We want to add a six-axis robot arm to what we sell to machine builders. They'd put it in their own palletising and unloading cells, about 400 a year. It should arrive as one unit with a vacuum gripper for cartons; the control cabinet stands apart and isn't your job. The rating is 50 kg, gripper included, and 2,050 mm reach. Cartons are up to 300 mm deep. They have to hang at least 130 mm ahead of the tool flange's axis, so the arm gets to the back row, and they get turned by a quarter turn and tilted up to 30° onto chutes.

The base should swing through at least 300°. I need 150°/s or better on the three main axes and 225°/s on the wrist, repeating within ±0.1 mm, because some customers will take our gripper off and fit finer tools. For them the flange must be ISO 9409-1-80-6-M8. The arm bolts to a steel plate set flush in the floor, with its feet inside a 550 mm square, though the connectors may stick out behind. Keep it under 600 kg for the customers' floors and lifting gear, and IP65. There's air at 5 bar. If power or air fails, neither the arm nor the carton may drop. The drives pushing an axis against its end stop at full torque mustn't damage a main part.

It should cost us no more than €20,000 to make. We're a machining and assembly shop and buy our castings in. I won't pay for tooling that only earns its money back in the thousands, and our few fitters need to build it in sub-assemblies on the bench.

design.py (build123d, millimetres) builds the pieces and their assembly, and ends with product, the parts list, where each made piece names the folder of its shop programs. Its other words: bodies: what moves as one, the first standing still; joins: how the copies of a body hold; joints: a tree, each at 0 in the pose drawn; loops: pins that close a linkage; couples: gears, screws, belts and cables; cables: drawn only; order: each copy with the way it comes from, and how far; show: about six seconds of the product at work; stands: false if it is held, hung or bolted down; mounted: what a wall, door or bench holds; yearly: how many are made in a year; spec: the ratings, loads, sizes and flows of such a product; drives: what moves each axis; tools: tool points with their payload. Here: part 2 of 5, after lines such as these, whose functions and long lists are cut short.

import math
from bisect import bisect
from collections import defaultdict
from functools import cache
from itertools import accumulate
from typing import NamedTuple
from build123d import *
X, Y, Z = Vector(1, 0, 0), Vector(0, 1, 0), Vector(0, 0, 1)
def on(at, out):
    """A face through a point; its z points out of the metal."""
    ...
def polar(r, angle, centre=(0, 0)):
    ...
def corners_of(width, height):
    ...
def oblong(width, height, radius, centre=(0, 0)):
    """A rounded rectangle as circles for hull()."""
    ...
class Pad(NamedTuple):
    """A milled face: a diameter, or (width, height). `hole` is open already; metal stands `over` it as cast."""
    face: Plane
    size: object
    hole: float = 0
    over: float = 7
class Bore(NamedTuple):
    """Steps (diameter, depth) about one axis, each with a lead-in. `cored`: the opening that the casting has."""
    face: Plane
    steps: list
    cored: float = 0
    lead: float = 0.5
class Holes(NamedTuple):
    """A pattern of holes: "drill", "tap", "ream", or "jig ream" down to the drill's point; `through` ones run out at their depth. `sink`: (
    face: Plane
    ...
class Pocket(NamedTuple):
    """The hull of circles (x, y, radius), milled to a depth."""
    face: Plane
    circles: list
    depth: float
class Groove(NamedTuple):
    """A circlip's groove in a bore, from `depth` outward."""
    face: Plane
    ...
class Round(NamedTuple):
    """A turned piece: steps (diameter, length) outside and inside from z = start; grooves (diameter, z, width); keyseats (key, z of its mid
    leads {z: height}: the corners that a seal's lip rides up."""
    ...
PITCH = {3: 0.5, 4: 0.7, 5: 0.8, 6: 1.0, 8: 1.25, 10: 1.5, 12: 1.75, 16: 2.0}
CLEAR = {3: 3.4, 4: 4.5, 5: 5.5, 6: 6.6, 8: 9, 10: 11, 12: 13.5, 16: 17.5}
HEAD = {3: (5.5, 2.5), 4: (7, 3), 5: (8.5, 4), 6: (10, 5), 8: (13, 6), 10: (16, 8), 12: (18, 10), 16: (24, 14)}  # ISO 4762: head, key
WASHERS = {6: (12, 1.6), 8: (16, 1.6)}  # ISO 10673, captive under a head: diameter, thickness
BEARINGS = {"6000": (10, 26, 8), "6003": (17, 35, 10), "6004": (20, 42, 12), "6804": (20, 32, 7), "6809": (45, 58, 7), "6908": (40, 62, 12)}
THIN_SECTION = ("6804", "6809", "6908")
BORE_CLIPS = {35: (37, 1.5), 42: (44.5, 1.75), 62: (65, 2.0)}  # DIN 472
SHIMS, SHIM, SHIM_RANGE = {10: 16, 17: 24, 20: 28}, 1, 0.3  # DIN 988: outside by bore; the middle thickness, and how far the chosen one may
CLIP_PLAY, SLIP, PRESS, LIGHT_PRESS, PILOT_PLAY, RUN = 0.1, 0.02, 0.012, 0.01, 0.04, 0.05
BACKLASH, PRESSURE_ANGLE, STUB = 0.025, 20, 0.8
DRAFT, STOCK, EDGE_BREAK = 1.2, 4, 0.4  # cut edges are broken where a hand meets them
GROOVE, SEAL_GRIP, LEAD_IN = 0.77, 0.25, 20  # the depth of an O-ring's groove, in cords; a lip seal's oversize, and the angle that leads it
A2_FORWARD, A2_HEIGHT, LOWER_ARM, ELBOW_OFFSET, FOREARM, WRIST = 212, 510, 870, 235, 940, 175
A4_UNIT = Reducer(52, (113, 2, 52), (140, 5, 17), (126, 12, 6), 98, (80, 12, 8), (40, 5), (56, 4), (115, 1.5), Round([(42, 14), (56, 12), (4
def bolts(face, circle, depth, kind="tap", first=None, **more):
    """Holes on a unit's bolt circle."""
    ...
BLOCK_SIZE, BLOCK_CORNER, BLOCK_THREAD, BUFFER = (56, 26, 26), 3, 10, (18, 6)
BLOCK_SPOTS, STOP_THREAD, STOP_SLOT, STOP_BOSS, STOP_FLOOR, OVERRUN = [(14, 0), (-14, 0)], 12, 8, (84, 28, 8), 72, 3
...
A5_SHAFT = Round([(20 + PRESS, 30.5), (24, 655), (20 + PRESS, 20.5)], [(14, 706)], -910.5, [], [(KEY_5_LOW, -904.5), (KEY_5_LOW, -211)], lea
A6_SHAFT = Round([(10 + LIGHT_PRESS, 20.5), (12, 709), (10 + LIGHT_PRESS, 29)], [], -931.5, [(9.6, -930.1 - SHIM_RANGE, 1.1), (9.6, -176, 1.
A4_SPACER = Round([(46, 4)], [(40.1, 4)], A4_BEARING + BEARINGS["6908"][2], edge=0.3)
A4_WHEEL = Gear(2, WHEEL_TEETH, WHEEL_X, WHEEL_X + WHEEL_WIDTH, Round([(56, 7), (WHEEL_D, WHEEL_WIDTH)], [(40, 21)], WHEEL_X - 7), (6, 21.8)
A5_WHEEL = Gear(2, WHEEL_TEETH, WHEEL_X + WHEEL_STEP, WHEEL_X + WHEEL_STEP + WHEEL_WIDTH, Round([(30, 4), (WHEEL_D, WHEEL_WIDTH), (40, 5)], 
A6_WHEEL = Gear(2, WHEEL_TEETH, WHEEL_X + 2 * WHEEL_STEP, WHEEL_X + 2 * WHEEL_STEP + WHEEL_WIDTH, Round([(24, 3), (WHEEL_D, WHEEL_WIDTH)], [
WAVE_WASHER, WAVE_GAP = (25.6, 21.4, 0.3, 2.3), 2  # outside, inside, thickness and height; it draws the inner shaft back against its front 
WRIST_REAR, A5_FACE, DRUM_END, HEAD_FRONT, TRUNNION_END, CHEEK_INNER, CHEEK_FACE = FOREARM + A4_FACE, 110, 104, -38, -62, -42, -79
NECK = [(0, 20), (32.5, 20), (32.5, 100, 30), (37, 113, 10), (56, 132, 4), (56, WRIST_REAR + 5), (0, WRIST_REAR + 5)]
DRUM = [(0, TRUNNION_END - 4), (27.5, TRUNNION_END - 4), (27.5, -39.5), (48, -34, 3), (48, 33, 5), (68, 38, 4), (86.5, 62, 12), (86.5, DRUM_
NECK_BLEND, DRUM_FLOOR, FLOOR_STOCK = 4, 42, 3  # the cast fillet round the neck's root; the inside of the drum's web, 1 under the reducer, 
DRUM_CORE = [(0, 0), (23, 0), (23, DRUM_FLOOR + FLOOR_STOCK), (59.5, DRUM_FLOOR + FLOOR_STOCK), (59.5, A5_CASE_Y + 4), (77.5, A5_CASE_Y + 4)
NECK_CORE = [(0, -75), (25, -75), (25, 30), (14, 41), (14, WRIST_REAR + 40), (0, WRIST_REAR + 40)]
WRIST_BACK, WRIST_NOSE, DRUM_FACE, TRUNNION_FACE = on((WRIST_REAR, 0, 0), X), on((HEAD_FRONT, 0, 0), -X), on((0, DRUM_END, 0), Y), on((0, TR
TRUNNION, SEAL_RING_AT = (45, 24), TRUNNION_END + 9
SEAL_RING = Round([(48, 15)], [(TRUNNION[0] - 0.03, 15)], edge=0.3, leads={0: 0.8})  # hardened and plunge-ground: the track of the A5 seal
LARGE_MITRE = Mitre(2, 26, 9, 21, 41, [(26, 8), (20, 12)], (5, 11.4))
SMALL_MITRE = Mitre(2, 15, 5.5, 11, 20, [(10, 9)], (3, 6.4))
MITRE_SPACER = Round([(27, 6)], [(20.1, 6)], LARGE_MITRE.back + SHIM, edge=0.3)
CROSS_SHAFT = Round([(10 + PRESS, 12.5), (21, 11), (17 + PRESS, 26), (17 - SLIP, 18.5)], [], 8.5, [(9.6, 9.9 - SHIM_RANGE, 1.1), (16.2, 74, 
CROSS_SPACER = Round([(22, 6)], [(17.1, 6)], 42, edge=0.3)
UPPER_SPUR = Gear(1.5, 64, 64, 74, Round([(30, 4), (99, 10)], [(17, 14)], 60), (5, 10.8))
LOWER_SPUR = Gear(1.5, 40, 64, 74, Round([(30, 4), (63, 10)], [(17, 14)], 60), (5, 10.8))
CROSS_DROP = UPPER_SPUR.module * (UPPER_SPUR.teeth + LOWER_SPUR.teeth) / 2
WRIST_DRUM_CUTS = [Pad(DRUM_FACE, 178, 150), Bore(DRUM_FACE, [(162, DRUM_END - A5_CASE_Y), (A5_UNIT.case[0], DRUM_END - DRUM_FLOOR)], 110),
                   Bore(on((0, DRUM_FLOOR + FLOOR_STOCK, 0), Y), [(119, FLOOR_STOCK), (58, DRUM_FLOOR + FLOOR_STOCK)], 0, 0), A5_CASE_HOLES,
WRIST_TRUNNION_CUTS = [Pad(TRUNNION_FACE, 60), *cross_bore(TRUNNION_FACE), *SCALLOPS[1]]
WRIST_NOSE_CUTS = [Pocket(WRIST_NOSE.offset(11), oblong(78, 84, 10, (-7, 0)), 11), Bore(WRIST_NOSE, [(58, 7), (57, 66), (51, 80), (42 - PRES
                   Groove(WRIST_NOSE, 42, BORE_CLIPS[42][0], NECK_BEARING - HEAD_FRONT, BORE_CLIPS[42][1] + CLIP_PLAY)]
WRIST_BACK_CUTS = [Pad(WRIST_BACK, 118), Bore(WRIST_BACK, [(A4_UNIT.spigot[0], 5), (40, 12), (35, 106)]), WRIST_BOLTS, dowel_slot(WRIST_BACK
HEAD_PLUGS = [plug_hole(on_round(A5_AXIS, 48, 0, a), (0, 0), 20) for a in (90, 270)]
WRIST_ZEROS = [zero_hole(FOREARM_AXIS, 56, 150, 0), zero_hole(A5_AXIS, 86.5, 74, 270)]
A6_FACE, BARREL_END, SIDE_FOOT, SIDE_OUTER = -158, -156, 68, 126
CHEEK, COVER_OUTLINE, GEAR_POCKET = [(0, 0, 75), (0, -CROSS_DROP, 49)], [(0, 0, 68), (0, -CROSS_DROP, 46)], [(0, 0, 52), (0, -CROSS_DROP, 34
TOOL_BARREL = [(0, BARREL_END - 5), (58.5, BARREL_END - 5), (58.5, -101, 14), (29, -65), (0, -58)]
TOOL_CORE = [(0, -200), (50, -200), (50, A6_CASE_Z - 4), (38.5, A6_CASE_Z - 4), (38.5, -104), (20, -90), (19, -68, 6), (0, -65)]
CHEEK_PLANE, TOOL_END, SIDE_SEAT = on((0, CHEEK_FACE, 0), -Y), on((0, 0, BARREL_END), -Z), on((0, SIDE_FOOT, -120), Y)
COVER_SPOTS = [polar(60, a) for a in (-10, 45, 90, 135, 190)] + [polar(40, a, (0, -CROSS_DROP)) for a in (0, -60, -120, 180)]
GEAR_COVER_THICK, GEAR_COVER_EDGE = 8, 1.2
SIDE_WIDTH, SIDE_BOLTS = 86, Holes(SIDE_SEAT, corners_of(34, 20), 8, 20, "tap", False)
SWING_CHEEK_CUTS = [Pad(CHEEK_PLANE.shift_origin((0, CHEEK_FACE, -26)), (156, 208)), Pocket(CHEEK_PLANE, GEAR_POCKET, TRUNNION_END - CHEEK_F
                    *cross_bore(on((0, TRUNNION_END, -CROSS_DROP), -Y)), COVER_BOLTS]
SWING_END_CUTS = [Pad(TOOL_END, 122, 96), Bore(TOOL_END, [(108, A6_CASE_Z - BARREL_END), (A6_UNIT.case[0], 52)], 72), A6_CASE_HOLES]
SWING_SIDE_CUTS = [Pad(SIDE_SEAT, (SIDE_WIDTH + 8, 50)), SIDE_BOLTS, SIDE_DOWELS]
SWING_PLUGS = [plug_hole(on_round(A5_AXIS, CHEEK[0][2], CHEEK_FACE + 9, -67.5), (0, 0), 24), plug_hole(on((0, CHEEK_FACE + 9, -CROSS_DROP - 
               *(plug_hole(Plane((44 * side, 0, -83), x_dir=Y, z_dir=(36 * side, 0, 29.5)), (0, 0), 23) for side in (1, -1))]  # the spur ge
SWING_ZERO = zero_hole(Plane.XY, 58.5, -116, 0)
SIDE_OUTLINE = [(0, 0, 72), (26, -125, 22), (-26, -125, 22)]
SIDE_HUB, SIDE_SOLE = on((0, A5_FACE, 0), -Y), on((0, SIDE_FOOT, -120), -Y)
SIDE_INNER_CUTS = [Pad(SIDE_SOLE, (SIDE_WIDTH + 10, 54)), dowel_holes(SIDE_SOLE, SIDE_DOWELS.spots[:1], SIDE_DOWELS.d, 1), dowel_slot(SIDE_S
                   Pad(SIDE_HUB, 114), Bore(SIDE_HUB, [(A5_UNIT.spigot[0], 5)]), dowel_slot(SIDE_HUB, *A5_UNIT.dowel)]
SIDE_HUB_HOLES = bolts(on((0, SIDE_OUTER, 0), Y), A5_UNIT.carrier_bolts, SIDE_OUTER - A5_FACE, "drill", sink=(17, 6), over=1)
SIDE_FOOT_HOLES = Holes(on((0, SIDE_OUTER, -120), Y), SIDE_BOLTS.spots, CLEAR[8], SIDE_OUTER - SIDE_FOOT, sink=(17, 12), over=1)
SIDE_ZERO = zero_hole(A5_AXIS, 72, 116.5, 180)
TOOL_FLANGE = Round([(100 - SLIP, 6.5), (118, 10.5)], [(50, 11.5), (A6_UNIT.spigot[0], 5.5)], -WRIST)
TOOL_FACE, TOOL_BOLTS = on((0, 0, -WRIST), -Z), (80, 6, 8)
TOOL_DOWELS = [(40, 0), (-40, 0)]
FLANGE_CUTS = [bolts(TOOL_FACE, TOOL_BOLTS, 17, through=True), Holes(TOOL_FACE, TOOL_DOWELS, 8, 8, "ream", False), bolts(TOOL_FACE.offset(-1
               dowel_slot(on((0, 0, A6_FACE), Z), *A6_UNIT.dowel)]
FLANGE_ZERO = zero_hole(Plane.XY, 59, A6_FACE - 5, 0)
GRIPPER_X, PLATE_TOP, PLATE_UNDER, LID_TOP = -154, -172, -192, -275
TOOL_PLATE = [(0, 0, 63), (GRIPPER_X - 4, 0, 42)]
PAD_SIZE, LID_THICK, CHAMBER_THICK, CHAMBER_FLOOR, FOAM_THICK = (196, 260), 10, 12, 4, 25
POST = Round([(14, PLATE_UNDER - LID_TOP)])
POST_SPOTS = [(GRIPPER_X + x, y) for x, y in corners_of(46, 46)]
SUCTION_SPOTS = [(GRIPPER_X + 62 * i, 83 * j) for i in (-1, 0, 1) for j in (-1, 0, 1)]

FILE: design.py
LID_SPOTS = [(GRIPPER_X + x, y) for x in (-91, 91) for y in (-122, -41, 41, 122)] + [(GRIPPER_X, 123), (GRIPPER_X, -123)]
EJECTOR_Y, EJECTOR_SIZE, EJECTOR_BOLTS = (-78, 78), (104, 44, 34), (84, 30)
SWITCH_HIGH, RELEASE_VALVE = 24, (22, 40)  # the valve's diameter and height
GUIDE_Y, GUIDE_Z, GUIDE_FROM, GUIDE_TO, GUIDE_D, GUIDE_WALL = -100, 124, -145, -900, 16, 4
CLAMP_LENGTH, CLAMP_FOOT, CLAMP_HIGH, CLAMP_ENDS, CLAMP_CORNER = 70, 10, 26, (-84, 30), 4
CLAMP_BORE = on((CLAMP_LENGTH / 2, GUIDE_Y - CLAMP_SEAT.origin.Y, ELBOW_OFFSET + GUIDE_Z - CLAMP_SEAT.origin.Z), X)
CLAMP_STEP = Pocket(on((0, 0, CLAMP_HIGH), Z), oblong(CLAMP_LENGTH + 24, 100, 10, (0, 2 * CLAMP_BORE.origin.Y - CLAMP_ENDS[0] + 50)), CLAMP_HIGH - CLAMP_FOOT)
CLAMP_SCREWS = Holes(on((0, CLAMP_BORE.origin.Y, CLAMP_HIGH), Z), [(20, 0), (-20, 0)], 5, 8, "tap")
CLAMP_CUTS = [Holes(on((0, 0, CLAMP_FOOT), Z), CLAMP_BOLTS.spots, CLEAR[6], CLAMP_FOOT), CLAMP_SCREWS]
CLAMP_WAY = Holes(CLAMP_BORE, [(0, 0)], GUIDE_D + 0.1, CLAMP_LENGTH)
PLATE_ABOVE, LID_ABOVE = on((0, 0, PLATE_TOP), Z), on((0, 0, LID_TOP), Z)
PLATE_SCREWS = bolts(on((0, 0, PLATE_UNDER), -Z), TOOL_BOLTS, PLATE_TOP - PLATE_UNDER, "drill")
PLATE_POSTS = Holes(PLATE_ABOVE, POST_SPOTS, CLEAR[6], PLATE_TOP - PLATE_UNDER, sink=(11, 7))
PLATE_CUTS = [Bore(PLATE_ABOVE, [(100, PLATE_TOP + WRIST)]), Holes(PLATE_ABOVE.offset(-3), PLATE_SCREWS.spots, CLEAR[8], 17), Holes(PLATE_ABOVE.offset(-3), TOOL_DOWELS[:1], 8, 10, "ream", False), PLATE_POSTS]
POST_THREADS = [Holes(face, [(0, 0)], 6, 16, "tap", False) for face in (on((0, 0, 0), -Z), on((0, 0, PLATE_UNDER - LID_TOP), Z))]
LID_HOLES = Holes(LID_ABOVE, LID_SPOTS, CLEAR[4], LID_THICK)
EJECTOR_HOLES = Holes(LID_ABOVE, [(GRIPPER_X + x, y + dy) for y in EJECTOR_Y for x, dy in corners_of(*EJECTOR_BOLTS)], 4, 7.2, "tap", False)
GAUGE_PORTS = Holes(LID_ABOVE, [(GRIPPER_X + 74, -92), (GRIPPER_X - 74, 0), (GRIPPER_X - 74, 34)], 10, LID_THICK, "tap", pitch=1.0)  # for the gauge, the vacuum switch and the release valve
LID_CUTS = [LID_HOLES, EJECTOR_HOLES, Holes(LID_ABOVE, POST_SPOTS, CLEAR[6], LID_THICK), Holes(LID_ABOVE, [(GRIPPER_X, y) for y in EJECTOR_Y], 16, LID_THICK)]
CHAMBER_TOP = LID_ABOVE.offset(-LID_THICK - GASKET_SQUEEZED)
PAD_OUTLINE, CHAMBER_OUTLINE = oblong(*PAD_SIZE, 6, (GRIPPER_X, 0)), oblong(168, 232, 12, (GRIPPER_X, 0))
CHAMBER_CUTS = [Pocket(CHAMBER_TOP, CHAMBER_OUTLINE, CHAMBER_THICK - CHAMBER_FLOOR), Holes(CHAMBER_TOP, LID_SPOTS, 4, 8.5, "tap", False),
                Holes(CHAMBER_TOP.offset(CHAMBER_FLOOR - CHAMBER_THICK), SUCTION_SPOTS, 3, CHAMBER_FLOOR)]
SUCTION_CELL, SEAL_WASHER, EJECTOR_RING, EJECTOR_PORT = (52, 73, 5), (11, 6.7, 1), (20, 2), (16, 1.5, 9)
BLOCK_HOLES = Holes(on((0, 0, BLOCK_SIZE[2]), Z), BLOCK_SPOTS, CLEAR[BLOCK_THREAD], BLOCK_SIZE[2], sink=(17, 11))
STOP_HOLES = {name: Holes(on((0, 0, size[2]), Z), BLOCK_SPOTS, CLEAR[STOP_THREAD], size[2], sink=(20, sunk)) for name, (size, sunk, _) in STOPS.items()}
CENTRE_HOLES = bolts(on((0, 0, 12), Z), CENTRE_BOLTS, 12, "drill")
SLEEVE_HOLES = bolts(on((0, 0, SLEEVE.start), -Z), SLEEVE_BOLTS, 6, "drill")
GEAR_COVER_HOLES = Holes(on((0, 0, GEAR_COVER_THICK), Z), COVER_SPOTS, CLEAR[4], GEAR_COVER_THICK, sink=(7.5, 4))
SOCKET_HOLES = [(x + dx, y + dy) for (x, y), pattern, _ in SOCKETS.values() for dx, dy in corners_of(*pattern)]
PLATE_TAPS = [Holes(on((0, 0, PANEL_THICK), Z), spots, d, PANEL_THICK, "tap", pitch=pitch) for spots, d, pitch in ((SOCKET_HOLES, 4, 0), ([AIR_INLET], 14, 1.0))]
STANDOFF_SPOTS = [(BOARD_AT[0] + x, BOARD_AT[1] + y) for x, y in corners_of(*BOARD_HOLES)]
USER_HOLE = 16


# ================================================================ features
def rounded_polygon(corners, plane=Plane.XY):
    """A sketch through corners (x, y) or (x, y, radius)."""
    with BuildSketch(plane) as sketch:
        Polygon(*[c[:2] for c in corners], align=None)
        for corner in corners:
            if len(corner) > 2:
                fillet(sketch.vertices().sort_by_distance((*corner[:2], 0))[0], corner[2])
    return sketch.sketch


def belt(circles, grow=0.0):
    """The hull of circles (x, y, radius) as its arcs, anticlockwise: (centre, radius, from angle, to angle)."""
    mid = [sum(c[k] for c in circles) / len(circles) for k in (0, 1)]
    ring = sorted(circles, key=lambda c: math.atan2(c[1] - mid[1], c[0] - mid[0]))
    ways = [math.degrees(math.atan2(b[1] - a[1], b[0] - a[0]) - math.acos((a[2] - b[2]) / math.dist(a[:2], b[:2]))) for a, b in zip(ring, ring[1:] + ring[:1])]
    return [(c[:2], c[2] + grow, ways[k - 1], ways[k - 1] + (ways[k] - ways[k - 1]) % 360) for k, c in enumerate(ring)]


def hull(circles, plane=Plane.XY, grow=0.0):
    arcs = belt(circles, grow)
    with BuildSketch(plane) as sketch:
        with BuildLine():
            for (centre, r, a, b), (centre_2, r_2, a_2, _) in zip(arcs, arcs[1:] + arcs[:1]):
                ThreePointArc(polar(r, a, centre), polar(r, (a + b) / 2, centre), polar(r, b, centre))
                Line(polar(r, b, centre), polar(r_2, a_2, centre_2))
        make_face()
    return sketch.sketch


def turned(outline, face=Plane.XY, mode=Mode.ADD):
    """Revolves (radius, height) about the face's normal, into the part being built."""
    revolve(rounded_polygon(outline, Plane(face.origin, face.x_dir, -face.y_dir)), Axis(face.origin, face.z_dir), mode=mode)


def disc(d, start, end, face=Plane.XY, mode=Mode.ADD):
    turned([(0, start), (d / 2, start), (d / 2, end), (0, end)], face, mode)


def stepped(steps, start, edge, side, leads={}):
    """(radius, z) along steps (diameter, length), with the outer corners broken; side: 1 outside, -1 inside."""
    points, z = [], start
    for k, (d, length) in enumerate(steps):
        r, ends = d / 2, []
        for other, at in ((k - 1, z), (k + 1, z + length)):
            rise = side * (r - steps[other][0] / 2) if 0 <= other < len(steps) else edge * 2
            size = min(edge, length / 3) if d and rise >= 1.6 * edge else 0
            ends.append((leads[at], leads[at] / math.tan(math.radians(LEAD_IN))) if size and at in leads else (size, size))
        (first, first_long), (last, last_long) = ends
        points += [(r - side * first, z)] * bool(first) + [(r, z + first_long), (r, z + length - last_long)] + [(r - side * last, z + length)] * bool(last)
        z += length
    return points


def length_of(piece):
    return sum(length for _, length in piece.outside)


def turned_piece(piece):
    """A Round with its grooves and keyseats, into the part being built."""
    turned(stepped(piece.outside, piece.start, piece.edge, 1, piece.leads) + stepped(piece.inside or [(0, length_of(piece))], piece.start, piece.edge, -1)[::-1])
    for d, z, width in piece.grooves:
        turned([(d / 2, z), (d / 2 + 3, z), (d / 2 + 3, z + width), (d / 2, z + width)], mode=Mode.SUBTRACT)
    for (width, _, length, _), z in piece.keyseats:
        with BuildSketch(keyseat_floor(piece, z)) as seat:
            SlotOverall(length, width)
        extrude(seat.sketch, 6, mode=Mode.SUBTRACT)


def keyseat_floor(piece, z):
    """The floor of the keyseat at z; it looks toward +x."""
    key = next(key for key, at in piece.keyseats if at == z)
    ends = accumulate(length for _, length in piece.outside)
    d = next(d for (d, _), end in zip(piece.outside, ends) if piece.start + end > z)
    return Plane((round(d) / 2 - key[3], 0, z), x_dir=Z, z_dir=X)


def drill_of(holes):
    """Diameter and depth of the drilling that the holes begin with."""
    pitch = holes.pitch or PITCH.get(holes.d, 0)
    d = {"tap": round(holes.d - pitch, 1), "drill": holes.d}.get(holes.kind, holes.d - 0.2)
    return d, holes.depth + (0 if holes.through else {"tap": 2.2 * pitch, "ream": 1}.get(holes.kind, 0))


def machine(*cuts):
    """Takes pads, bores, holes, pockets and grooves from the part being built."""
    for cut in cuts:
        if isinstance(cut, Pad):
            with BuildSketch(cut.face) as pad:
                Rectangle(*cut.size) if isinstance(cut.size, tuple) else Circle(cut.size / 2)
            extrude(pad.sketch, cut.over, mode=Mode.SUBTRACT)
        elif isinstance(cut, Pocket):
            extrude(hull(cut.circles, cut.face), cut.depth, dir=-cut.face.z_dir, mode=Mode.SUBTRACT)
        elif isinstance(cut, Groove):
            disc(cut.d, -cut.depth, cut.width - cut.depth, cut.face, Mode.SUBTRACT)
        elif isinstance(cut, Bore):
            outline, top, wider = [(0, 0)], 0, math.inf
            for d, depth in cut.steps:
                lead = cut.lead if wider - d > 4 * cut.lead else 0
                outline += [(d / 2 + lead, -top)] * bool(lead) + [(d / 2, -top - lead), (d / 2, -depth)]
                top, wider = depth, d
            turned(outline + [(0, -top)], cut.face, Mode.SUBTRACT)
        else:
            (core, drilled), r = drill_of(cut), cut.d / 2
            outline = [(0, cut.over), (cut.sink[0] / 2, cut.over), (cut.sink[0] / 2, -cut.sink[1]), (r, -cut.sink[1])] if cut.sink else [(0, 0), (r, 0)]
            if cut.through:
                outline += [(r, -cut.depth - 1), (0, -cut.depth - 1)]
            else:
                outline += dict.fromkeys([(r, -cut.depth), (core / 2, -cut.depth), (core / 2, -drilled), (0, -drilled - core / 2 * math.tan(math.radians(20)))])
            with BuildPart(mode=Mode.PRIVATE) as hole:
                turned(outline)
            with Locations([cut.face * Pos(spot) for spot in cut.spots]):
                add(hole.part, mode=Mode.SUBTRACT)


# ---------------------------------------------------------------- cast bodies
def lump(outline, face, pull):
    """A round cast body whose axis lies in the parting; its two ends fall away from the parting for draft."""
    r, low, high = max(p[0] for p in outline) + 1, min(p[1] for p in outline), max(p[1] for p in outline)
    fall = r * math.tan(math.radians(DRAFT))
    with BuildPart() as body:
        turned([(p[0], p[1] + 0.1 * ((p[1] == high) - (p[1] == low)), *p[2:]) for p in outline], face)
        roof = rounded_polygon([(0, low), (r, low + fall), (r, high - fall), (0, high), (-r, high - fall), (-r, low + fall)], Plane(face.origin, pull, pull.cross(face.z_dir)))
        extrude(roof, r, both=True, mode=Mode.INTERSECT)
    return body.part


def pillow(circles, parting, *sides):
    """A cast body on the hull of circles; each side (height, edge radius) rises from the parting with draft."""
    with BuildPart() as body:
        for height, edge in sides:
            with BuildPart(mode=Mode.PRIVATE) as half:
                loft([hull(circles, parting), hull(circles, parting.offset(height), -abs(height) * math.tan(math.radians(DRAFT)))], ruled=True)
                if edge:
                    fillet(half.faces().sort_by(Axis(parting.origin, parting.z_dir * height))[-1].edges(), edge)
            add(half.part)
    return body.part


def boss(d, face, height, edge=2):
    """A round boss along the pull, from `height` under its face."""
    turned([(0, 0), (d / 2, 0, edge), (d / 2 + height * math.tan(math.radians(2)), -height), (0, -height)], face)


def stop_boss(seat, height):
    """The boss whose slot has its floor at `seat`."""
    draft = height * math.tan(math.radians(DRAFT))
    return pillow([(x, y, r + draft) for x, y, r in oblong(*STOP_BOSS)], seat.offset(-height), (height + STOP_SLOT + 3, 2))


def section(x, y0, y1, z0, z1, n, peak, leans):
    """The outline across X at x: y0 to y1 wide in the parting z = 0, z0 to z1 high at y = peak. n: 2 is an ellipse, 6 nearly square. Its sides lean in by `leans`."""
    edges = []
    for high in (z1, z0):
        fine = []
        for k in range(401):
            c, s = math.cos(k * math.pi / 400), math.sin(k * math.pi / 400) ** (2 / n) if 0 < k < 400 else 0
            half = y1 - peak if c > 0 else peak - y0
            fine.append(Vector(x, peak + (half - min(leans[c > 0] * abs(high), 0.6 * half) * s) * math.copysign(abs(c) ** (2 / n), c), high * s))
        bends = [0, *(math.radians((b - a).get_angle(c - b)) for a, b, c in zip(fine, fine[1:], fine[2:]))]
        run = [0, *accumulate((b - a).length + (y1 - y0) / 6 * bend for a, b, bend in zip(fine, fine[1:], bends))]
        spots = [(bisect(run, s := run[-1] * k / 16) - 1, s) for k in range(1, 16)]
        points = [fine[0], *(fine[i] + (fine[i + 1] - fine[i]) * ((s - run[i]) / (run[i + 1] - run[i])) for i, s in spots), fine[-1]]
        ways = [Vector(0, -leans[1] * abs(high), high).normalized() * (points[1] - points[0]).length, Vector(0, -leans[0] * abs(high), -high).normalized() * (points[-1] - points[-2]).length]
        edges.append(Edge.make_spline(points, ways, parameters=list(range(17)), scale=False))
    return Wire(edges)


def even(rows, count):
    """Rows at even steps, on curves that pass through the given ones without overshoot."""
    steps = [math.hypot(b[0] - a[0], max(abs(v - u) for u, v in zip(a[1:5], b[1:5]))) for a, b in zip(rows, rows[1:])]
    rates = [[(v - u) / h for u, v in zip(a, b)] for a, b, h in zip(rows, rows[1:], steps)]
    slopes = [rates[0], *([2 * p * q / (p + q) if p * q > 0 else 0 for p, q in zip(a, b)] for a, b in zip(rates, rates[1:])), rates[-1]]
    out = []
    for i in range(count):
        s, k = i * sum(steps) / (count - 1), 0
        while k < len(steps) - 1 and s > steps[k]:
            s, k = s - steps[k], k + 1
        t, h = s / steps[k], steps[k]
        out.append([(1 + 2 * t) * (1 - t) ** 2 * a + t * (1 - t) ** 2 * h * p + t * t * (3 - 2 * t) * b + t * t * (t - 1) * h * q for a, b, p, q in zip(rows[k], rows[k + 1], slopes[k], slopes[k + 1])])
    return out


def flowing(rows, at, count=20, wall=0.0):
    """A smooth solid through rows (x, y0, y1, z0, z1, n, peak), or with `wall` the room inside it."""
    def steepness(rows, k, i):
        a, b = rows[max(k - 1, 0)], rows[min(k + 1, len(rows) - 1)]
        return min(math.hypot(1, (b[i] - a[i]) / (b[0] - a[0])), 8)

    rows = even([(r[0], *(r[i] + wall * steepness(rows, k, i) * (1 if i % 2 else -1) for i in range(1, 5)), *r[5:]) for k, r in enumerate(rows)], count)
    return Solid.make_loft([at * section(*r, [math.tan(math.radians(2)) * steepness(rows, k, i) for i in (1, 2)]) for k, r in enumerate(rows)])


# ---------------------------------------------------------------- teeth
def flank(module, teeth, r):
    """Half the angle of an involute tooth at radius r, in degrees."""
    alpha, pitch_r = math.radians(PRESSURE_ANGLE), module * teeth / 2
    here = math.acos(min(pitch_r * math.cos(alpha) / r, 1))
    return math.degrees(module * (math.pi - BACKLASH * 2) / 4 / pitch_r + math.tan(alpha) - alpha - math.tan(here) + here)


def toothed(gear):
    """A gear blank with its teeth and keyway, into the part being built; a tooth stands on +x."""
    m, pitch_r, step = gear.module, gear.module * gear.teeth / 2, 360 / gear.teeth
    root = pitch_r - 1.25 * m
    side = [(root, flank(m, gear.teeth, pitch_r - 0.9 * m) + math.degrees(0.2 * m / root))] + [(r, flank(m, gear.teeth, r)) for r in (pitch_r + m * f for f in (-0.9, -0.45, 0, 0.5, 1.1))]
    turned_piece(gear.blank)
    with BuildSketch(Plane.XY.offset(gear.start)) as gap:
        with BuildLine():
            left, right = [polar(r, a) for r, a in side], [polar(r, step - a) for r, a in side]
            Spline(*left)
            Spline(*right)
            Line(left[0], right[0])
            Line(left[-1], right[-1])
        make_face()
    with BuildPart(mode=Mode.PRIVATE) as space:
        extrude(gap.sketch, gear.end - gear.start, dir=Z)
    with PolarLocations(0, gear.teeth):
        add(space.part, mode=Mode.SUBTRACT)
    if gear.keyway:
        keyway(*gear.keyway, gear.blank.start, length_of(gear.blank))


def keyway(width, reach, start, length, mode=Mode.SUBTRACT):
    with Locations((0, 0, start)):
        Box(reach, width, length, align=(Align.MIN, Align.CENTER, Align.MIN), mode=mode)


def on_cone(along, up):
    """(radius, z) at a distance along a mitre's pitch cone and a height over it."""
    return (along + up) * math.sqrt(0.5), (along - up) * math.sqrt(0.5)


def cone_of(gear):
    """From a mitre's apex to its heel."""
    return gear.module * gear.teeth * math.sqrt(0.5)


def mitre_outside(gear):
    """The turned outline of a mitre, from its front to its back."""
    cone, high = cone_of(gear), STUB * gear.module
    toe = cone - gear.face
    toe_tip, heel_tip, heel_foot = on_cone(toe, high * toe / cone), on_cone(cone, high), on_cone(cone, -2 * high)
    return [(toe_tip[0] + toe_tip[1] - gear.front, gear.front), toe_tip, heel_tip, heel_foot, (heel_foot[0], gear.back)]


def mitre_space(gear, share):
    """The outline of the tooth space on +x, at a share of the way from the apex to the heel."""
    m, teeth = gear.module, gear.teeth * math.sqrt(2)
    r = m * teeth / 2
    side = [(across, up - r) for up, across in (polar(r + m * f, 180 / teeth - flank(m, teeth, r + m * f)) for f in (-0.5, -0.25, 0, 0.35, 0.7, 1.1))]
    half = [(0, -(STUB + 0.3) * m), (side[0][0] * 0.5, -(STUB + 0.235) * m), (side[0][0] * 0.87, -(STUB + 0.02) * m), *side]
    cone = [(across, *on_cone(cone_of(gear), up)) for across, up in [(-a, u) for a, u in half[:0:-1]] + half]
    return Edge.make_spline([Vector(r, across, z) * share for across, r, z in cone])


def mitre_toothed(gear):
    """A straight mitre gear, into the part being built; a tooth stands on +x."""
    turned(mitre_outside(gear) + stepped(gear.inside, gear.front, 0.3, -1)[::-1])
    ends = [mitre_space(gear, 1 + beyond / cone_of(gear)) for beyond in (-gear.face - 2.5, 0.5)]
    with PolarLocations(0, gear.teeth, 180 / gear.teeth):
        add(Solid.make_loft([Wire([end, Edge.make_line(end @ 1, end @ 0)]) for end in ends], ruled=True), mode=Mode.SUBTRACT)
    keyway(*gear.keyway, gear.front, gear.back - gear.front)


# ================================================================ castings: each gives its outer body and its core, prints included
SIDE_VIEW = Plane((0, 0, 0), x_dir=X, z_dir=-Y)  # circles are (x, z, radius); heights run toward -y


@cache
def base_casting():
    sole = Plane.XY.offset(-STOCK)
    with BuildPart() as feet:
        loft([rounded_polygon([corner for a in (45, 135, 225, 315) for corner in (*((*polar(58 - less, a + side, polar(FOOT_TIP - less, a)), 36 - less) for side in (-90, 90)), (*polar(203 - less, a + 45), 160))], Plane.XY.offset(z))
              for z, less in ((-STOCK, 0), (FOOT_TOP - 3, 1), (FOOT_TOP, 4))], ruled=True)
    with BuildPart() as outer:
        add(feet.part)
        add(pillow(oblong(120, FRONT_PAD[1], 14, (60 - FRONT_PAD[0] - 4, 0)), sole, (FRONT_PAD[2] + STOCK, 8)))
        add(pillow(oblong(150, REAR_DUCT[0], 8, (BASE_REAR + 5.5 - 75, 0)), sole, (REAR_DUCT[1] + STOCK, 3)))
        boss(PIN_SLEEVE[0] - 2, PIN_SEAT.offset(3), 16)
        turned([(0, DECK - 6), (183, DECK - 6), (183, 260), (0, 260)], mode=Mode.SUBTRACT)
        turned(BASE_WALL)
    with BuildPart() as core:
        turned(BASE_ROOM)
        add(pillow(oblong(210, BOX_WINDOW[0], 10, (245, 0)), Plane.XY.offset(30), (DECK_UNDER - 34, 6)))
        add(pillow(oblong(138, BOX_WINDOW[0] + 2, 10, (283, 0)), Plane.XY.offset(29), (BOX_WINDOW[1], 6)))
        add(pillow(oblong(66, BOX_WINDOW[0] + 10, 4, (BASE_REAR + 6.5 + 33, 0)), sole, (36, 0)))
        disc(60, -PIN_SUNK - 12, 0, PIN_SEAT, Mode.SUBTRACT)
        for x, y in FLOOR_BOLTS.spots:
            extrude(hull([(x, y, 12), (1.2 * x, 1.2 * y, 14)], FLOOR_FACE.offset(-3)), 18, dir=Z, mode=Mode.SUBTRACT)
            disc(18, -6, 3, FLOOR_FACE.shift_origin(FLOOR_FACE.from_local_coords((x, y))), Mode.SUBTRACT)
    return outer.part, core.part


def make_base():
    outer, core = base_casting()
    with BuildPart() as base:
        add(outer)
        add(core, mode=Mode.SUBTRACT)
        machine(BASE_SOLE, DATUM_HOLES, FLOOR_BOLTS, DECK_HOLES, BASE_RIM, *DECK_CUTS, *PIN_CUTS, ANCHOR_HOLES, EYE_HOLES, Pad(BASE_BACK, BACK_PAD), BOX_BOLTS)
        machine(GREASE_RISER, GREASE_DRILLING, BASE_PLUG, BASE_ZERO)
    return base.part


@cache
def connector_box_casting():
    rim = Plane.XY.offset(BOX_DEPTH + 3)
    inside = oblong(BOX_SIZE[0] - 2 * BOX_WALL, BOX_SIZE[1] - 2 * BOX_WALL, 10)
    with BuildPart() as core:
        add(pillow(inside, rim, (8 - BOX_DEPTH, 4), (30, 0)))
        with Locations([(x, y, BOX_DEPTH + 3) for x, y in PLATE_BOLTS.spots]):
            Cone(11.2, 9, BOX_DEPTH - 2, align=(Align.CENTER, Align.CENTER, Align.MAX), mode=Mode.SUBTRACT)
        add(pillow(oblong(*ENTRY_OPENING, 4, ENTRY_AT), Plane.XY.offset(12), (-40, 0)))
    return pillow(oblong(*BOX_SIZE, 14), rim, (-BOX_DEPTH - 6, 3)), core.part


def make_connector_box():
    outer, core = connector_box_casting()
    with BuildPart() as box:
        add(outer)
        add(core, mode=Mode.SUBTRACT)
        machine(*BOX_FACES, BOX_FRONT_HOLES, ENTRY_BOLTS, PLATE_BOLTS)
    return box.part


@cache
def adapter_casting():
    r, under = ADAPTER_D / 2 + 3, ADAPTER_UNDER - STOCK
    with BuildPart() as outer:
        turned([(0, ADAPTER_TOP + STOCK), (r + 1.5, ADAPTER_TOP + STOCK), (r, under), (135, under), (133.5, ADAPTER_ROOF - STOCK, 4), (0, ADAPTER_ROOF - STOCK)])
    return outer.part, None


def make_a1_adapter():
    with BuildPart() as adapter:
        turned_piece(Round([(ADAPTER_D, ADAPTER_TOP - ADAPTER_UNDER)], [], ADAPTER_UNDER, edge=1))
        machine(*ADAPTER_CUTS_BELOW, *ADAPTER_CUTS_ABOVE)
    return adapter.part

@cache
def turret_casting():
    upright = Plane((0, 0, 0), x_dir=Z, z_dir=Y)
    skirt = lump(SKIRT, Plane.XY, Y)
    with BuildPart() as barrel:
        turned(SHOULDER, A2_AXIS)
    with BuildPart() as ledge:
        add(pillow(oblong(70, 20, 7, (191, LEDGE_Z + 6)), SIDE_VIEW, (158, 0)))
        disc(2 * BLOCK_R + 26, 260, 320, mode=Mode.INTERSECT)
    with BuildPart() as rib:
        add(pillow(oblong(*RIB_SIZE, 3.5, RIB_AT), SIDE_VIEW.offset(170), (50, 0)))
        disc(2 * RIB_REACH, 260, 320, mode=Mode.INTERSECT)
    with BuildPart() as outer:
        add(flowing(COWL, upright, 26))
        add(rib.part)
        add(skirt)
        add(barrel.part)
        add(ledge.part)
        add(pillow(oblong(70, 22, 7, (LEDGES[0].origin.X, LEDGE_Z + 6)), SIDE_VIEW.offset(170), (64, 3)))
        for spot in USER_PADS.spots:
            boss(27, USER_PADS.face.shift_origin(USER_PADS.face.from_local_coords(spot)).offset(3), 34, 1)
        boss(56, GROMMET_FACE.offset(3), 40)
        turned([(0, 76), (LUG_ROOM, 76), (LUG_ROOM + 5, 230), (0, 230)], A2_AXIS, Mode.SUBTRACT)
        add(stop_boss(A2_STOP, 50))
    with BuildPart() as core:
        add(flowing(COWL[3:13], upright, 14, TURRET_WALL))
        add(barrel.part, mode=Mode.SUBTRACT)
        add(skirt, mode=Mode.SUBTRACT)
        add(lump(SKIRT_CORE, Plane.XY, Y))
        add(pillow(oblong(152, 330, 16, (A1_CENTRES, 445)), SIDE_VIEW, (74, 12), (-76, 12)))
        add(pillow(oblong(70, 70, 16, (A1_CENTRES + 76, COWL_LIP + 35)), SIDE_VIEW, (74, 8), (-40, 8)))
        add(pillow(oblong(100, 130, 20, (18, 385)), SIDE_VIEW, (-70, 6)))
    with BuildPart() as shoulder_core:
        turned(SHOULDER_CORE, A2_AXIS)
    return outer.part, Compound([core.part, shoulder_core.part])


def make_turret():
    outer, core = turret_casting()
    with BuildPart() as turret:
        add(outer)
        add(core, mode=Mode.SUBTRACT)
        machine(TURRET_TOP, TOP_HOLES, *TURRET_BELOW, *TURRET_NEAR, *TURRET_FAR, *TURRET_ZEROS)
    return turret.part


@cache
def lower_arm_casting():
    along = Plane((0, ARM_PARTING, 0), x_dir=Z, z_dir=Y)
    rows = [(z, front, rear, -ARM_HALF, ARM_HALF, ARM_FULLNESS, (front + rear) / 2) for z, front, rear in ARM_ROWS]
    parting = SIDE_VIEW.offset(-ARM_PARTING)
    with BuildPart() as outer:
        add(flowing(rows, along))
        for z, r, unit, _ in HUBS:
            skirt = unit.flange[0] / 2 - 2 if z else unit.flange[0] / 2 + 1
            turned([(0, ARM_FACE - STOCK), (unit.carrier / 2 + 1, ARM_FACE - STOCK), (unit.carrier / 2 + 6, ARM_FACE + 2), (skirt, ARM_FACE + 2, 4), (skirt + 1.5, SKIRT_Y + 2), (r - 2, SKIRT_Y + 2, 3), (r, ARM_PARTING),
                    (r - 1.5, ARM_BACK - 2, 12), (HUBS[bool(z)][3] + 26, ARM_BACK - 2), (HUBS[bool(z)][3] + 24, ARM_BACK + STOCK), (0, ARM_BACK + STOCK)], on((0, 0, z), Y))
        for lug in (*A2_LUGS, A3_LUG):
            add(pillow(lug, parting, (ARM_PARTING - LUG_Y, 0)))
        add(pillow(oblong(HATCH_SIZE[0] + 4, HATCH_SIZE[1] + 4, 16, (HATCH_FACE.origin.X, HATCH_FACE.origin.Z)), parting.offset(-48), (-19, 1)))
        x, z, r = BADGE
        turned([(r - 8, -8), (r + 1, -8), (r, 3, 1.5), (r - 6, 3, 1.5)], on((x, ARM_PARTING - ARM_HALF, z), -Y))
    with BuildPart() as core:
        add(flowing(rows, along, wall=ARM_WALL))
        for z, r, unit, opening in HUBS:
            disc(2 * r - 36, 100, WEB_TOP + 3.5, on((0, 0, z), Y), Mode.SUBTRACT)
            bore = unit.spigot[0] / 2 - 4
            turned([(0, 70), (bore - 1.5, 70), (bore, WEB_TOP + 2), (r - 17, WEB_TOP + 2, 8), (r - 17, ARM_BACK - 17, 8), (opening - 3, ARM_BACK - 17), (opening - 5, 285), (0, 285)], on((0, 0, z), Y))
        add(pillow(oblong(*HATCH_OPENING, 24, (HATCH_FACE.origin.X, HATCH_FACE.origin.Z)), parting.offset(-30), (-80, 0)))
        add(pillow(oblong(46, 50, 10), ARM_SEAT.offset(-30), (33, 2)), mode=Mode.SUBTRACT)
    return outer.part, core.part


def make_lower_arm():
    outer, core = lower_arm_casting()
    with BuildPart() as arm:
        add(outer)
        add(core, mode=Mode.SUBTRACT)
        machine(*HUB_INNER[0], *HUB_INNER[1], *HUB_OUTER[0], *HUB_OUTER[1], *HATCH_CUTS, *ARM_SLOTS, *ARM_ZEROS)
    return arm.part


@cache
def elbow_casting():
    front = on((0, 0, ELBOW_OFFSET), X)
    with BuildPart() as outer:
        add(pillow(ELBOW_WEDGE, SIDE_VIEW, (-ELBOW_NEAR, 16), (3 - A3_CASE_Y, 5)))
        extrude(rounded_polygon(ELBOW_SLOPE), 160, both=True, mode=Mode.SUBTRACT)
        add(pillow(GEAR_CASE, SIDE_VIEW, (107, 20), (-100, 16)))
        add(lump([(0, ELBOW_FRONT - 5), (88, ELBOW_FRONT - 5), (88, -236), (0, -236)], front, Y))
        add(pillow(A4_LAND, SIDE_VIEW, (A4_LAND_WIDTH / 2, 3), (-A4_LAND_WIDTH / 2, 3)))
        add(pillow(oblong(60, 106, 8, (WRIST_SEATS[1].origin.X + 5 - 30, 197)), SIDE_VIEW, (97, 3), (-96, 3)))
        add(pillow(oblong(50, 109, 8, (WRIST_SEATS[2].origin.X + 5 - 25, 194.5)), SIDE_VIEW, (-95, 3)))
        add(pillow([(78, 134, 16), (92, 134, 16), (60, 90, 20)], SIDE_VIEW, (64, 4), (-64, 4)))  # ear of the junction box
        add(pillow([(102, 88, 11), (122, 60, 11), (84, 56, 12)], SIDE_VIEW, (33, 2), (-20, 2)))  # seat of the valve
        add(pillow([(64, -114, 10), (40, -92, 16)], SIDE_VIEW, (70, 4), (-30, 4)))  # lug at the rear
        add(stop_boss(A3_STOP, STOP_FLOOR))
        add(pillow(oblong(68, 28, 8, (12, 0)), BRACKET_SEAT.offset(-26), (29, 2)))
        turned([(0, 30), (114, 30), (113, A3_CASE_Y + STOCK), (0, A3_CASE_Y + STOCK)], on((0, 0, 0), Y))
        boss(ELBOW_HATCH_D, ELBOW_HATCH.offset(STOCK), 24)
        add(pillow(oblong(40, 20, 6, (CLAMP_SEAT.origin.X, CLAMP_SEAT.origin.Z - 6)), SIDE_VIEW, (62, 3), (-8, 0)))
        boss(22, CASE_PLUGS[0].face.offset(3), 22)
        for x in RIBS_X:
            add(pillow([(x, z, 7) for z in RIBS_Z], SIDE_VIEW.offset(94), (19, 3)))
    with BuildPart() as gear_core:
        add(pillow(GEAR_ROOM, SIDE_VIEW, (94, 10), (-89, 10)))
        add(lump([(0, -330), (41, -330), (41, -220), (0, -220)], front, Y))
    with BuildPart() as cable_core:
        for room, deep in zip(CABLE_ROOMS, (0, 2)):
            add(pillow(room, SIDE_VIEW, (84 - deep, 8), (deep - 36, 8)))
        turned([(0, -30), (28, -30), (26.5, 40), (0, 40)], ELBOW_HATCH)
    with BuildPart() as hub_core:
        turned(ELBOW_CORE, on((0, 0, 0), Y))
    return outer.part, Compound([gear_core.part, cable_core.part, hub_core.part])


def make_elbow_housing():
    outer, core = elbow_casting()
    with BuildPart() as elbow:
        add(outer)
        add(core, mode=Mode.SUBTRACT)
        machine(*ELBOW_NEAR_CUTS, *ELBOW_FAR_CUTS, *ELBOW_FRONT_CUTS, *ELBOW_REAR_CUTS, *ELBOW_TOP_CUTS, CASE_PLUGS[1], ELBOW_ZERO)
    return elbow.part


@cache
def forearm_casting():
    with BuildPart() as outer:
        add(lump(FOREARM_CAST, FOREARM_AXIS, Z))
        add(lump(SPIGOT_CAST, FOREARM_AXIS, Z))
    return outer.part, lump(FOREARM_CORE, FOREARM_AXIS, Z)


def forearm_seats():
    """The turned outlines (radius, x): rear outside, rear bore, front bore."""
    pilot, seat, case = (FOREARM_PILOT - PILOT_PLAY) / 2, BEARINGS["6908"][1] / 2, A4_UNIT.case[0] / 2
    seal, mouth = A4_SEAL[1] / 2, A4_SEAL_AT - A4_SEAL[2] - 1
    return ([(pilot - 1, SPIGOT_END), (pilot, SPIGOT_END - 1), (pilot, ELBOW_FRONT), (92, ELBOW_FRONT)],
            [(seat + 0.5, SPIGOT_END), (seat, SPIGOT_END - 0.5), (seat, A4_BEARING), (28, A4_BEARING), (28, -280)],
            [(case + 0.5, BARREL_FRONT), (case, BARREL_FRONT + 0.5), (case, -722), (48, -722), (48, mouth), (seal + 0.5, mouth), (seal, mouth + 0.5), (seal, A4_SEAL_AT), (27, A4_SEAL_AT), (27, -676)])


def make_forearm_tube():
    outer, core = forearm_casting()
    axis, (rear, rear_bore, front_bore) = FOREARM_AXIS, forearm_seats()
    with BuildPart() as tube:
        add(outer)
        add(core, mode=Mode.SUBTRACT)
        turned([(0, SPIGOT_END), *rear, (92, -230), (0, -230)], axis, Mode.SUBTRACT)
        turned([(0, SPIGOT_END), *rear_bore, (0, rear_bore[-1][1])], axis, Mode.SUBTRACT)
        disc(BORE_CLIPS[62][0], *CLIP_GROOVE, axis, Mode.SUBTRACT)
        disc(150, BARREL_FRONT - 8, BARREL_FRONT, axis, Mode.SUBTRACT)
        turned([(0, BARREL_FRONT), *front_bore, (0, front_bore[-1][1])], axis, Mode.SUBTRACT)
        for r, x, way in HEAD_SEATS:
            turned([(r, x), (95, x), (95, x + 16 * way), (r, x + 16 * way)], axis, Mode.SUBTRACT)
        for r, x, way in FLANGE_EDGES + BARREL_EDGES:
            turned([(r - EDGE_BREAK - 1, x + way), (r + 1, x + way), (r + 1, x - way * (EDGE_BREAK + 1))], axis, Mode.SUBTRACT)
        machine(FLANGE_HOLES, FLANGE_DOWEL, BARREL_HOLES, *BARREL_PLUGS, BARREL_ZERO)
    return tube.part


@cache
def wrist_casting():
    with BuildPart() as outer:
        add(lump(DRUM, Plane((0, 0, 0), x_dir=-X, z_dir=Y), Z))
        add(lump(NECK, on((0, 0, 0), X), Z))
        fillet(outer.edges(Select.NEW), NECK_BLEND)
    with BuildPart() as core:
        add(lump(DRUM_CORE, on((0, 0, 0), Y), Z))
        add(lump(NECK_CORE, on((0, 0, 0), X), Z))
    return outer.part, core.part


def make_wrist_body():
    outer, core = wrist_casting()
    with BuildPart() as wrist:
        add(outer)
        add(core, mode=Mode.SUBTRACT)
        r, long = TRUNNION[0] / 2, TRUNNION[1]
        turned([(r - 0.5, 0), (r, -0.5), (r, -long), (36, -long), (36, 0)], TRUNNION_FACE, Mode.SUBTRACT)
        machine(*WRIST_DRUM_CUTS, *WRIST_TRUNNION_CUTS, *WRIST_NOSE_CUTS, *WRIST_BACK_CUTS, *HEAD_PLUGS, *WRIST_ZEROS)
    return wrist.part


@cache
def swing_casting():
    fall = 76 * math.tan(math.radians(DRAFT))
    with BuildPart() as cheek:
        extrude(hull(CHEEK, SIDE_VIEW.offset(-CHEEK_INNER - 3)), 46, dir=-Y)
        roof = [(0, CHEEK_INNER + fall), (76, CHEEK_INNER), (76, CHEEK_FACE - 5 + fall), (0, CHEEK_FACE - 5), (-76, CHEEK_FACE - 5 + fall), (-76, CHEEK_INNER)]
        extrude(rounded_polygon(roof), 140, both=True, mode=Mode.INTERSECT)
    with BuildPart() as outer:
        add(cheek.part)
        turned([(0, -50), (26.5, -50), (26.5, 14, 10), (0, 27)], on((0, 0, -CROSS_DROP), Y))
        add(lump(TOOL_BARREL, Plane.XY, X))
        add(pillow(oblong(52, 42, 6, (SIDE_FOOT + 4 - 26, SIDE_SEAT.origin.Z)), Plane.YZ, (SIDE_WIDTH / 2, 4), (-SIDE_WIDTH / 2, 4)))
    return outer.part, lump(TOOL_CORE, Plane.XY, X)


def make_swing_body():
    outer, core = swing_casting()
    with BuildPart() as swing:
        add(outer)
        add(core, mode=Mode.SUBTRACT)
        machine(*SWING_CHEEK_CUTS, *SWING_END_CUTS, *SWING_SIDE_CUTS, *SWING_PLUGS, SWING_ZERO)
    return swing.part


@cache
def side_arm_casting():
    parting = SIDE_VIEW.offset(-A5_FACE - 2)
    with BuildPart() as outer:
        add(pillow(SIDE_OUTLINE, parting, (A5_FACE + 2 - SIDE_OUTER, 6)))
        add(pillow(oblong(SIDE_WIDTH, 42, 14, (0, SIDE_SEAT.origin.Z)), parting, (A5_FACE + 5 - SIDE_FOOT, 2)))
        boss(106, SIDE_HUB.offset(3), 5, 1)
    return outer.part, None


def make_side_arm():
    with BuildPart() as arm:
        add(side_arm_casting()[0])
        machine(*SIDE_INNER_CUTS, SIDE_HUB_HOLES, SIDE_FOOT_HOLES, SIDE_ZERO)
    return arm.part


# ================================================================ turned, milled and cut pieces
def make_round(piece, *cuts):
    with BuildPart() as part:
        turned_piece(piece)
        machine(*cuts)
    return part.part


def make_gear(gear, *cuts):
    with BuildPart() as part:
        toothed(gear)
        machine(*cuts)
    return part.part


def make_mitre(gear):
    with BuildPart() as part:
        mitre_toothed(gear)
    return part.part


def make_flat(outline, thick, openings=(), holes=(), taps=()):
    """A flat piece on z = 0; outline and openings are hulls of circles, holes are (diameter, spots)."""
    with BuildPart() as part:
        with BuildSketch():
            add(hull(outline)) if len(outline) > 1 else Circle(outline[0][2])
            for opening in openings:
                add(hull(opening), mode=Mode.SUBTRACT)
            for d, spots in holes:
                with Locations(*spots):
                    Circle(d / 2, mode=Mode.SUBTRACT)
        extrude(amount=thick)
        machine(*taps)
    return part.part


FLATS = {  # outline, thickness, openings, holes
    "connector plate": (oblong(*BOX_SIZE, 14), PANEL_THICK, [oblong(*opening, 3, spot) for spot, _, opening in SOCKETS.values()],
                        [(CLEAR[6], PLATE_BOLTS.spots + [EARTH_STUD]), (4.2, STANDOFF_SPOTS)]),
    "plate gasket": (oblong(*BOX_SIZE, 14), GASKET_THICK, [oblong(220, 136, 8)], [(CLEAR[6], PLATE_BOLTS.spots)]),
    "entry gasket": (oblong(REAR_DUCT[0] - 4, 164, 8), GASKET_THICK, [oblong(BOX_WINDOW[0] + 2, BOX_WINDOW[1] + 2, 6)], [(CLEAR[6], BOX_BOLTS.spots)]),
    "base cover": ([(0, 0, FLOOR_R)], FLOOR_THICK, [], [(CLEAR[5], FLOOR_BOLTS.spots)]),
    "arm cover": (oblong(*HATCH_SIZE, 14), PLATE_THICK, [], [(CLEAR[6], HATCH_BOLTS.spots)]),
    "elbow cover": ([(0, 0, ELBOW_HATCH_D / 2)], PLATE_THICK, [], [(CLEAR[5], ELBOW_HATCH_BOLTS.spots), (USER_HOLE, [(0, 0)])]),
    "gear gasket": (COVER_OUTLINE, GASKET_THICK, [GEAR_POCKET], [(CLEAR[4], COVER_SPOTS)]),
    "vacuum gasket": (PAD_OUTLINE, GASKET_THICK, [CHAMBER_OUTLINE], [(CLEAR[4], LID_SPOTS)]),
    "foam pad": (PAD_OUTLINE, FOAM_THICK, [oblong(*SUCTION_CELL, spot) for spot in SUCTION_SPOTS], []),
    "battery board": (oblong(*BOARD_SIZE, 3), BOARD_THICK, [], [(3.2, corners_of(*BOARD_HOLES)), (2.6, [(x + dx, y + dy) for x, y in CELL_SPOTS for dx, dy in HOLDER_HOLES])]),
}


def make_connector_plate():
    return make_flat(*FLATS["connector plate"], PLATE_TAPS)


def make_plate_gasket():
    return make_flat(*FLATS["plate gasket"])


def make_entry_gasket():
    return make_flat(*FLATS["entry gasket"])


def make_base_cover():
    return make_flat(*FLATS["base cover"])


def make_battery_board():
    return make_flat(*FLATS["battery board"])


def make_arm_cover():
    with BuildPart() as cover:
        add(make_flat(*FLATS["arm cover"]))
        chamfer(cover.faces().sort_by(Axis.Z)[-1].outer_wire().edges(), EDGE_BREAK)
    return cover.part


def make_elbow_cover():
    return make_flat(*FLATS["elbow cover"])


def make_gear_gasket():
    return make_flat(*FLATS["gear gasket"])


def make_vacuum_gasket():
    return make_flat(*FLATS["vacuum gasket"])


def make_foam_pad():
    return make_flat(*FLATS["foam pad"])


def make_cable_sleeve():
    return make_round(SLEEVE, SLEEVE_HOLES)


def make_centre_wheel():
    return make_gear(CENTRE_WHEEL, CENTRE_HOLES)


def make_a1_pinion():
    return make_gear(A1_PINION)


def hub_cover_holes(k):
    return Holes(on((0, 0, COVER_THICK), Z), HUB_COVER_BOLTS[k].spots, CLEAR[6], COVER_THICK)


def make_shoulder_cover():
    return make_round(HUB_COVERS[0], hub_cover_holes(0))


def make_upper_hub_cover():
    return make_round(HUB_COVERS[1], hub_cover_holes(1))


def make_block(size, holes):
    with BuildPart() as block:
        extrude(hull(oblong(*size[:2], BLOCK_CORNER)), size[2])
        machine(holes)
    return block.part


def make_buffer_block():
    return make_block(BLOCK_SIZE, BLOCK_HOLES)


def make_stop(name):
    return make_block(STOPS[name][0], STOP_HOLES[name])


def make_stop_dog():
    return make_stop("Stop dog")


def make_shoulder_stop():
    return make_stop("Shoulder stop")


def make_elbow_stop():
    return make_stop("Elbow stop")


def make_stop_pin():
    return make_round(STOP_PIN)

def make_bracket(bracket):
    (left, _), (right, _) = bracket.leg[0], bracket.leg[-1]
    with BuildPart() as part:
        extrude(rounded_polygon([(left, BEND_R), (right, BEND_R), (right, bracket.foot, 6), (left, bracket.foot, 6)]), SHEET, dir=Z)
        revolve(rounded_polygon([(left, 0), (right, 0), (right, SHEET), (left, SHEET)], Plane.XZ.offset(-BEND_R)), Axis((0, BEND_R, BEND_TOP), -X), 90)
        extrude(rounded_polygon(bracket.leg, Plane.XZ), SHEET, dir=-Y)
        machine(Holes(on((0, 0, SHEET), Z), bracket.holes[1], bracket.holes[0], SHEET), bracket.taps)
    return part.part


def make_turret_bracket():
    return make_bracket(TURRET_BRACKET)


def make_elbow_bracket():
    return make_bracket(ELBOW_BRACKET)


def make_wrist_pinion():
    return make_gear(WRIST_PINION)


def make_a4_wheel():
    return make_gear(A4_WHEEL)


def make_a5_wheel():
    return make_gear(A5_WHEEL)


def make_a6_wheel():
    return make_gear(A6_WHEEL)


def make_a4_shaft():
    return make_round(A4_SHAFT)


def make_a5_shaft():
    return make_round(A5_SHAFT)


def make_a6_shaft():
    return make_round(A6_SHAFT)


def make_large_mitre():
    return make_mitre(LARGE_MITRE)


def make_small_mitre():
    return make_mitre(SMALL_MITRE)


def make_cross_shaft():
    return make_round(CROSS_SHAFT)


def make_bearing_spacer():
    return make_round(CROSS_SPACER)


def make_mitre_spacer():
    return make_round(MITRE_SPACER)


def make_wheel_spacer():
    return make_round(A4_SPACER)


def make_seal_ring():
    return make_round(SEAL_RING)


def make_upper_spur():
    return make_gear(UPPER_SPUR)


def make_lower_spur():
    return make_gear(LOWER_SPUR)


def make_gear_cover():
    with BuildPart() as cover:
        extrude(hull(COVER_OUTLINE), GEAR_COVER_THICK)
        chamfer(cover.faces().sort_by(Axis.Z)[-1].edges(), GEAR_COVER_EDGE)
        machine(GEAR_COVER_HOLES)
    return cover.part


def make_tool_flange():
    return make_round(TOOL_FLANGE, *FLANGE_CUTS, FLANGE_ZERO)


def make_tool_plate():
    with BuildPart() as plate:
        extrude(hull(TOOL_PLATE, Plane.XY.offset(PLATE_UNDER)), PLATE_TOP - PLATE_UNDER)
        machine(*PLATE_CUTS)
    return plate.part


def make_post():
    return make_round(POST, *POST_THREADS)


def make_vacuum_lid():
    with BuildPart() as lid:
        extrude(hull(PAD_OUTLINE, LID_ABOVE), LID_THICK, dir=-Z)
        machine(*LID_CUTS, GAUGE_PORTS)
    return lid.part


def make_vacuum_chamber():
    with BuildPart() as chamber:
        extrude(hull(PAD_OUTLINE, CHAMBER_TOP), CHAMBER_THICK, dir=-Z)
        machine(*CHAMBER_CUTS)
    return chamber.part


def make_guide_clamp():
    with BuildPart() as clamp:
        extrude(hull(oblong(CLAMP_LENGTH, CLAMP_ENDS[1] - CLAMP_ENDS[0], CLAMP_CORNER, (0, sum(CLAMP_ENDS) / 2))), CLAMP_HIGH)
        machine(CLAMP_STEP, CLAMP_WAY, *CLAMP_CUTS)
    return clamp.part


def make_guide_tube():
    with BuildPart() as tube:
        with BuildSketch(Plane.XY.offset(GUIDE_TO)):
            Circle(GUIDE_D / 2)
            Circle(GUIDE_D / 2 - GUIDE_WALL, mode=Mode.SUBTRACT)
        extrude(amount=GUIDE_FROM - GUIDE_TO)
    return tube.part


# ================================================================ bought pieces
def ring(outer, inner, start, end, mode=Mode.ADD):
    turned([(inner / 2, start), (outer / 2, start), (outer / 2, end), (inner / 2, end)], mode=mode)


def hex_socket(key, top, depth):
    with BuildSketch(Plane.XY.offset(top)) as socket:
        RegularPolygon(key / 2, 6, major_radius=False)
    extrude(socket.sketch, -depth, mode=Mode.SUBTRACT)


def make_screw(d, length, washer=False):
    """A socket screw; a captive washer is drawn as one with it."""
    (head, key), (wide, lift) = HEAD[d], WASHERS[d] if washer else (0, 0)
    tip, under = min(0.6, 0.12 * d), [(wide / 2, 0), (wide / 2, lift)] * washer
    with BuildPart() as screw:
        turned([(0, lift - length), (d / 2 - tip, lift - length), (d / 2, lift + tip - length), (d / 2, 0), *under, (head / 2, lift), (head / 2, lift + 0.9 * d), (head / 2 - 0.09 * d, lift + d), (0, lift + d)])
        hex_socket(key, lift + d, 0.55 * d)
    return screw.part


def make_set_screw(d, length):
    with BuildPart() as screw:
        turned([(0, -length), (d / 2 - 0.6, -length), (d / 2, 0.6 - length), (d / 2, 0), (0, 0)])
        hex_socket(d / 2, 0, d / 2)
    return screw.part


def make_nut(d, flats, height):
    with BuildPart() as nut:
        with BuildSketch():
            RegularPolygon(flats / 2, 6, major_radius=False)
            Circle(d / 2, mode=Mode.SUBTRACT)
        extrude(amount=height)
    return nut.part


def make_ring(outer, inner, height):
    with BuildPart() as part:
        ring(outer, inner, 0, height)
    return part.part


def make_shim(bore, thick=SHIM):
    return make_ring(SHIMS[bore], bore + 0.1, thick)


def make_wave_washer():
    outer, inner, thick, high = WAVE_WASHER
    rims = [Edge.make_spline([Vector(*polar(d / 2, a), (high - thick) * (1 + math.cos(math.radians(3 * a))) / 2) for a in range(0, 360, 15)], periodic=True) for d in (outer, inner)]
    with BuildPart() as washer:
        extrude(Face.make_surface_from_curves(*rims), thick, dir=Z)
    return washer.part


def make_pin(d, length):
    return make_round(Round([(d, length)], edge=d / 10))


def make_key(key):
    with BuildPart() as part:
        with BuildSketch():
            SlotOverall(key[2], key[0])
        extrude(amount=key[1])
    return part.part


def make_circlip(groove, thick, side):
    """side 1: DIN 471 on a shaft; -1: DIN 472 in a bore."""
    width = 1.2 + groove / 16
    with BuildPart() as clip:
        with BuildSketch():
            Circle(groove / 2 + width * (side > 0))
            with Locations([polar(groove / 2 + side * width * 0.75, 180 + a * math.degrees((width * 0.7 + 1) / (groove / 2))) for a in (1, -1)]):
                Circle(width * 0.7)
            Circle(groove / 2 - width * (side < 0), mode=Mode.SUBTRACT)
            with Locations((-groove / 2, 0)):
                Rectangle(4 * width, 1.6, mode=Mode.SUBTRACT)
        extrude(amount=thick)
    return clip.part


def make_bearing_ring(size, outer):
    bore, outside, width = BEARINGS[size]
    track, rib = (bore + 0.32 * (outside - bore)) / 2, int(size in THIN_SECTION)
    shield, sunk = (bore + 0.7 * (outside - bore)) / 2, 0.3 * outer  # the shields lie under the faces of the rings
    race = [(track, sunk)] + [(track, width / 2 - 2), (track + rib, width / 2), (track, width / 2 + 2)] * rib + [(track, width - sunk)]
    with BuildPart() as part:
        r, edge = (outside / 2, -0.3) if outer else (bore / 2, 0.3)
        turned([(shield, 0), (shield, sunk)] * outer + [(x + 0.02 * outer, z) for x, z in race] + [(shield, width - sunk), (shield, width)] * outer + [(r + edge, width), (r, width - 0.3), (r, 0.3), (r + edge, 0)])
    return part.part


def make_lip_seal(shaft, bore, width):
    a, b = shaft / 2, (bore + SEAL_GRIP) / 2
    with BuildPart() as seal:
        turned([(a + 0.8, 0), (b, 0), (b, width), (b - 1.2, width), (b - 1.2, 1.5), (a + 2.2, 1.5), (a + 2, width - 1.5), (a + 0.6, width - 1.5), (a - 0.2, width - 2.5)])
    return seal.part


def make_o_ring(bore, cord):
    with BuildPart() as part:
        Torus((bore + cord) / 2, cord / 2)
    return part.part


def o_ring_groove(o_ring, z):
    bore, cord = o_ring
    ring(bore + 2.4 * cord, bore - 0.4 * cord, z - GROOVE * cord, z + GROOVE * cord, Mode.SUBTRACT)


def make_bush(hole, way, panel):
    """A rubber cable bush; its collar bears on z = 0, and its barb catches behind the panel."""
    r = hole / 2
    with BuildPart() as part:
        turned([(way / 2, 5), (r + 6, 5, 1.5), (r + 6, 0), (r, 0), (r, -panel), (1.08 * r, -panel), (r - 0.5, -panel - 4), (way / 2, -panel - 4)])
    return part.part


def make_turret_bush():
    """A ribbed rubber bush that grips the two cables of the A2 motor."""
    ribs = [(GROMMET_HOLE, 2), (GROMMET_HOLE + 1.2, 3)] * 3
    return make_round(Round([*ribs, (GROMMET_HOLE, 1), (GROMMET_HOLE + 12, 5)], [], -16, edge=0.3), *(Holes(on((0, 0, 5), Z), [(0, up)], LINES[name][0] - LINE_GRIP, 21) for name, up in GROMMET_WAYS.items()))


def clamp_middle(d):
    """The middle of a cable clamp's loop, from its screw."""
    return Vector(d / 2 + CLAMP_TAB[0], 0, d / 2 + BAND)


def make_cable_clamp(d):
    """A steel band with its rubber lining, drawn as one."""
    loop = on(clamp_middle(d), Y)
    with BuildPart() as clamp:
        extrude(hull(oblong(clamp_middle(d).X + 7.5, 15, 3, (clamp_middle(d).X / 2 - 3.75, 0))), CLAMP_TAB[1])
        disc(d + 2 * BAND - 0.2, -BAND_WIDE / 2, BAND_WIDE / 2, loop)
        disc(d, -BAND_WIDE, BAND_WIDE, loop, Mode.SUBTRACT)
        disc(CLEAR[6], 0, CLAMP_TAB[1], mode=Mode.SUBTRACT)
    return clamp.part
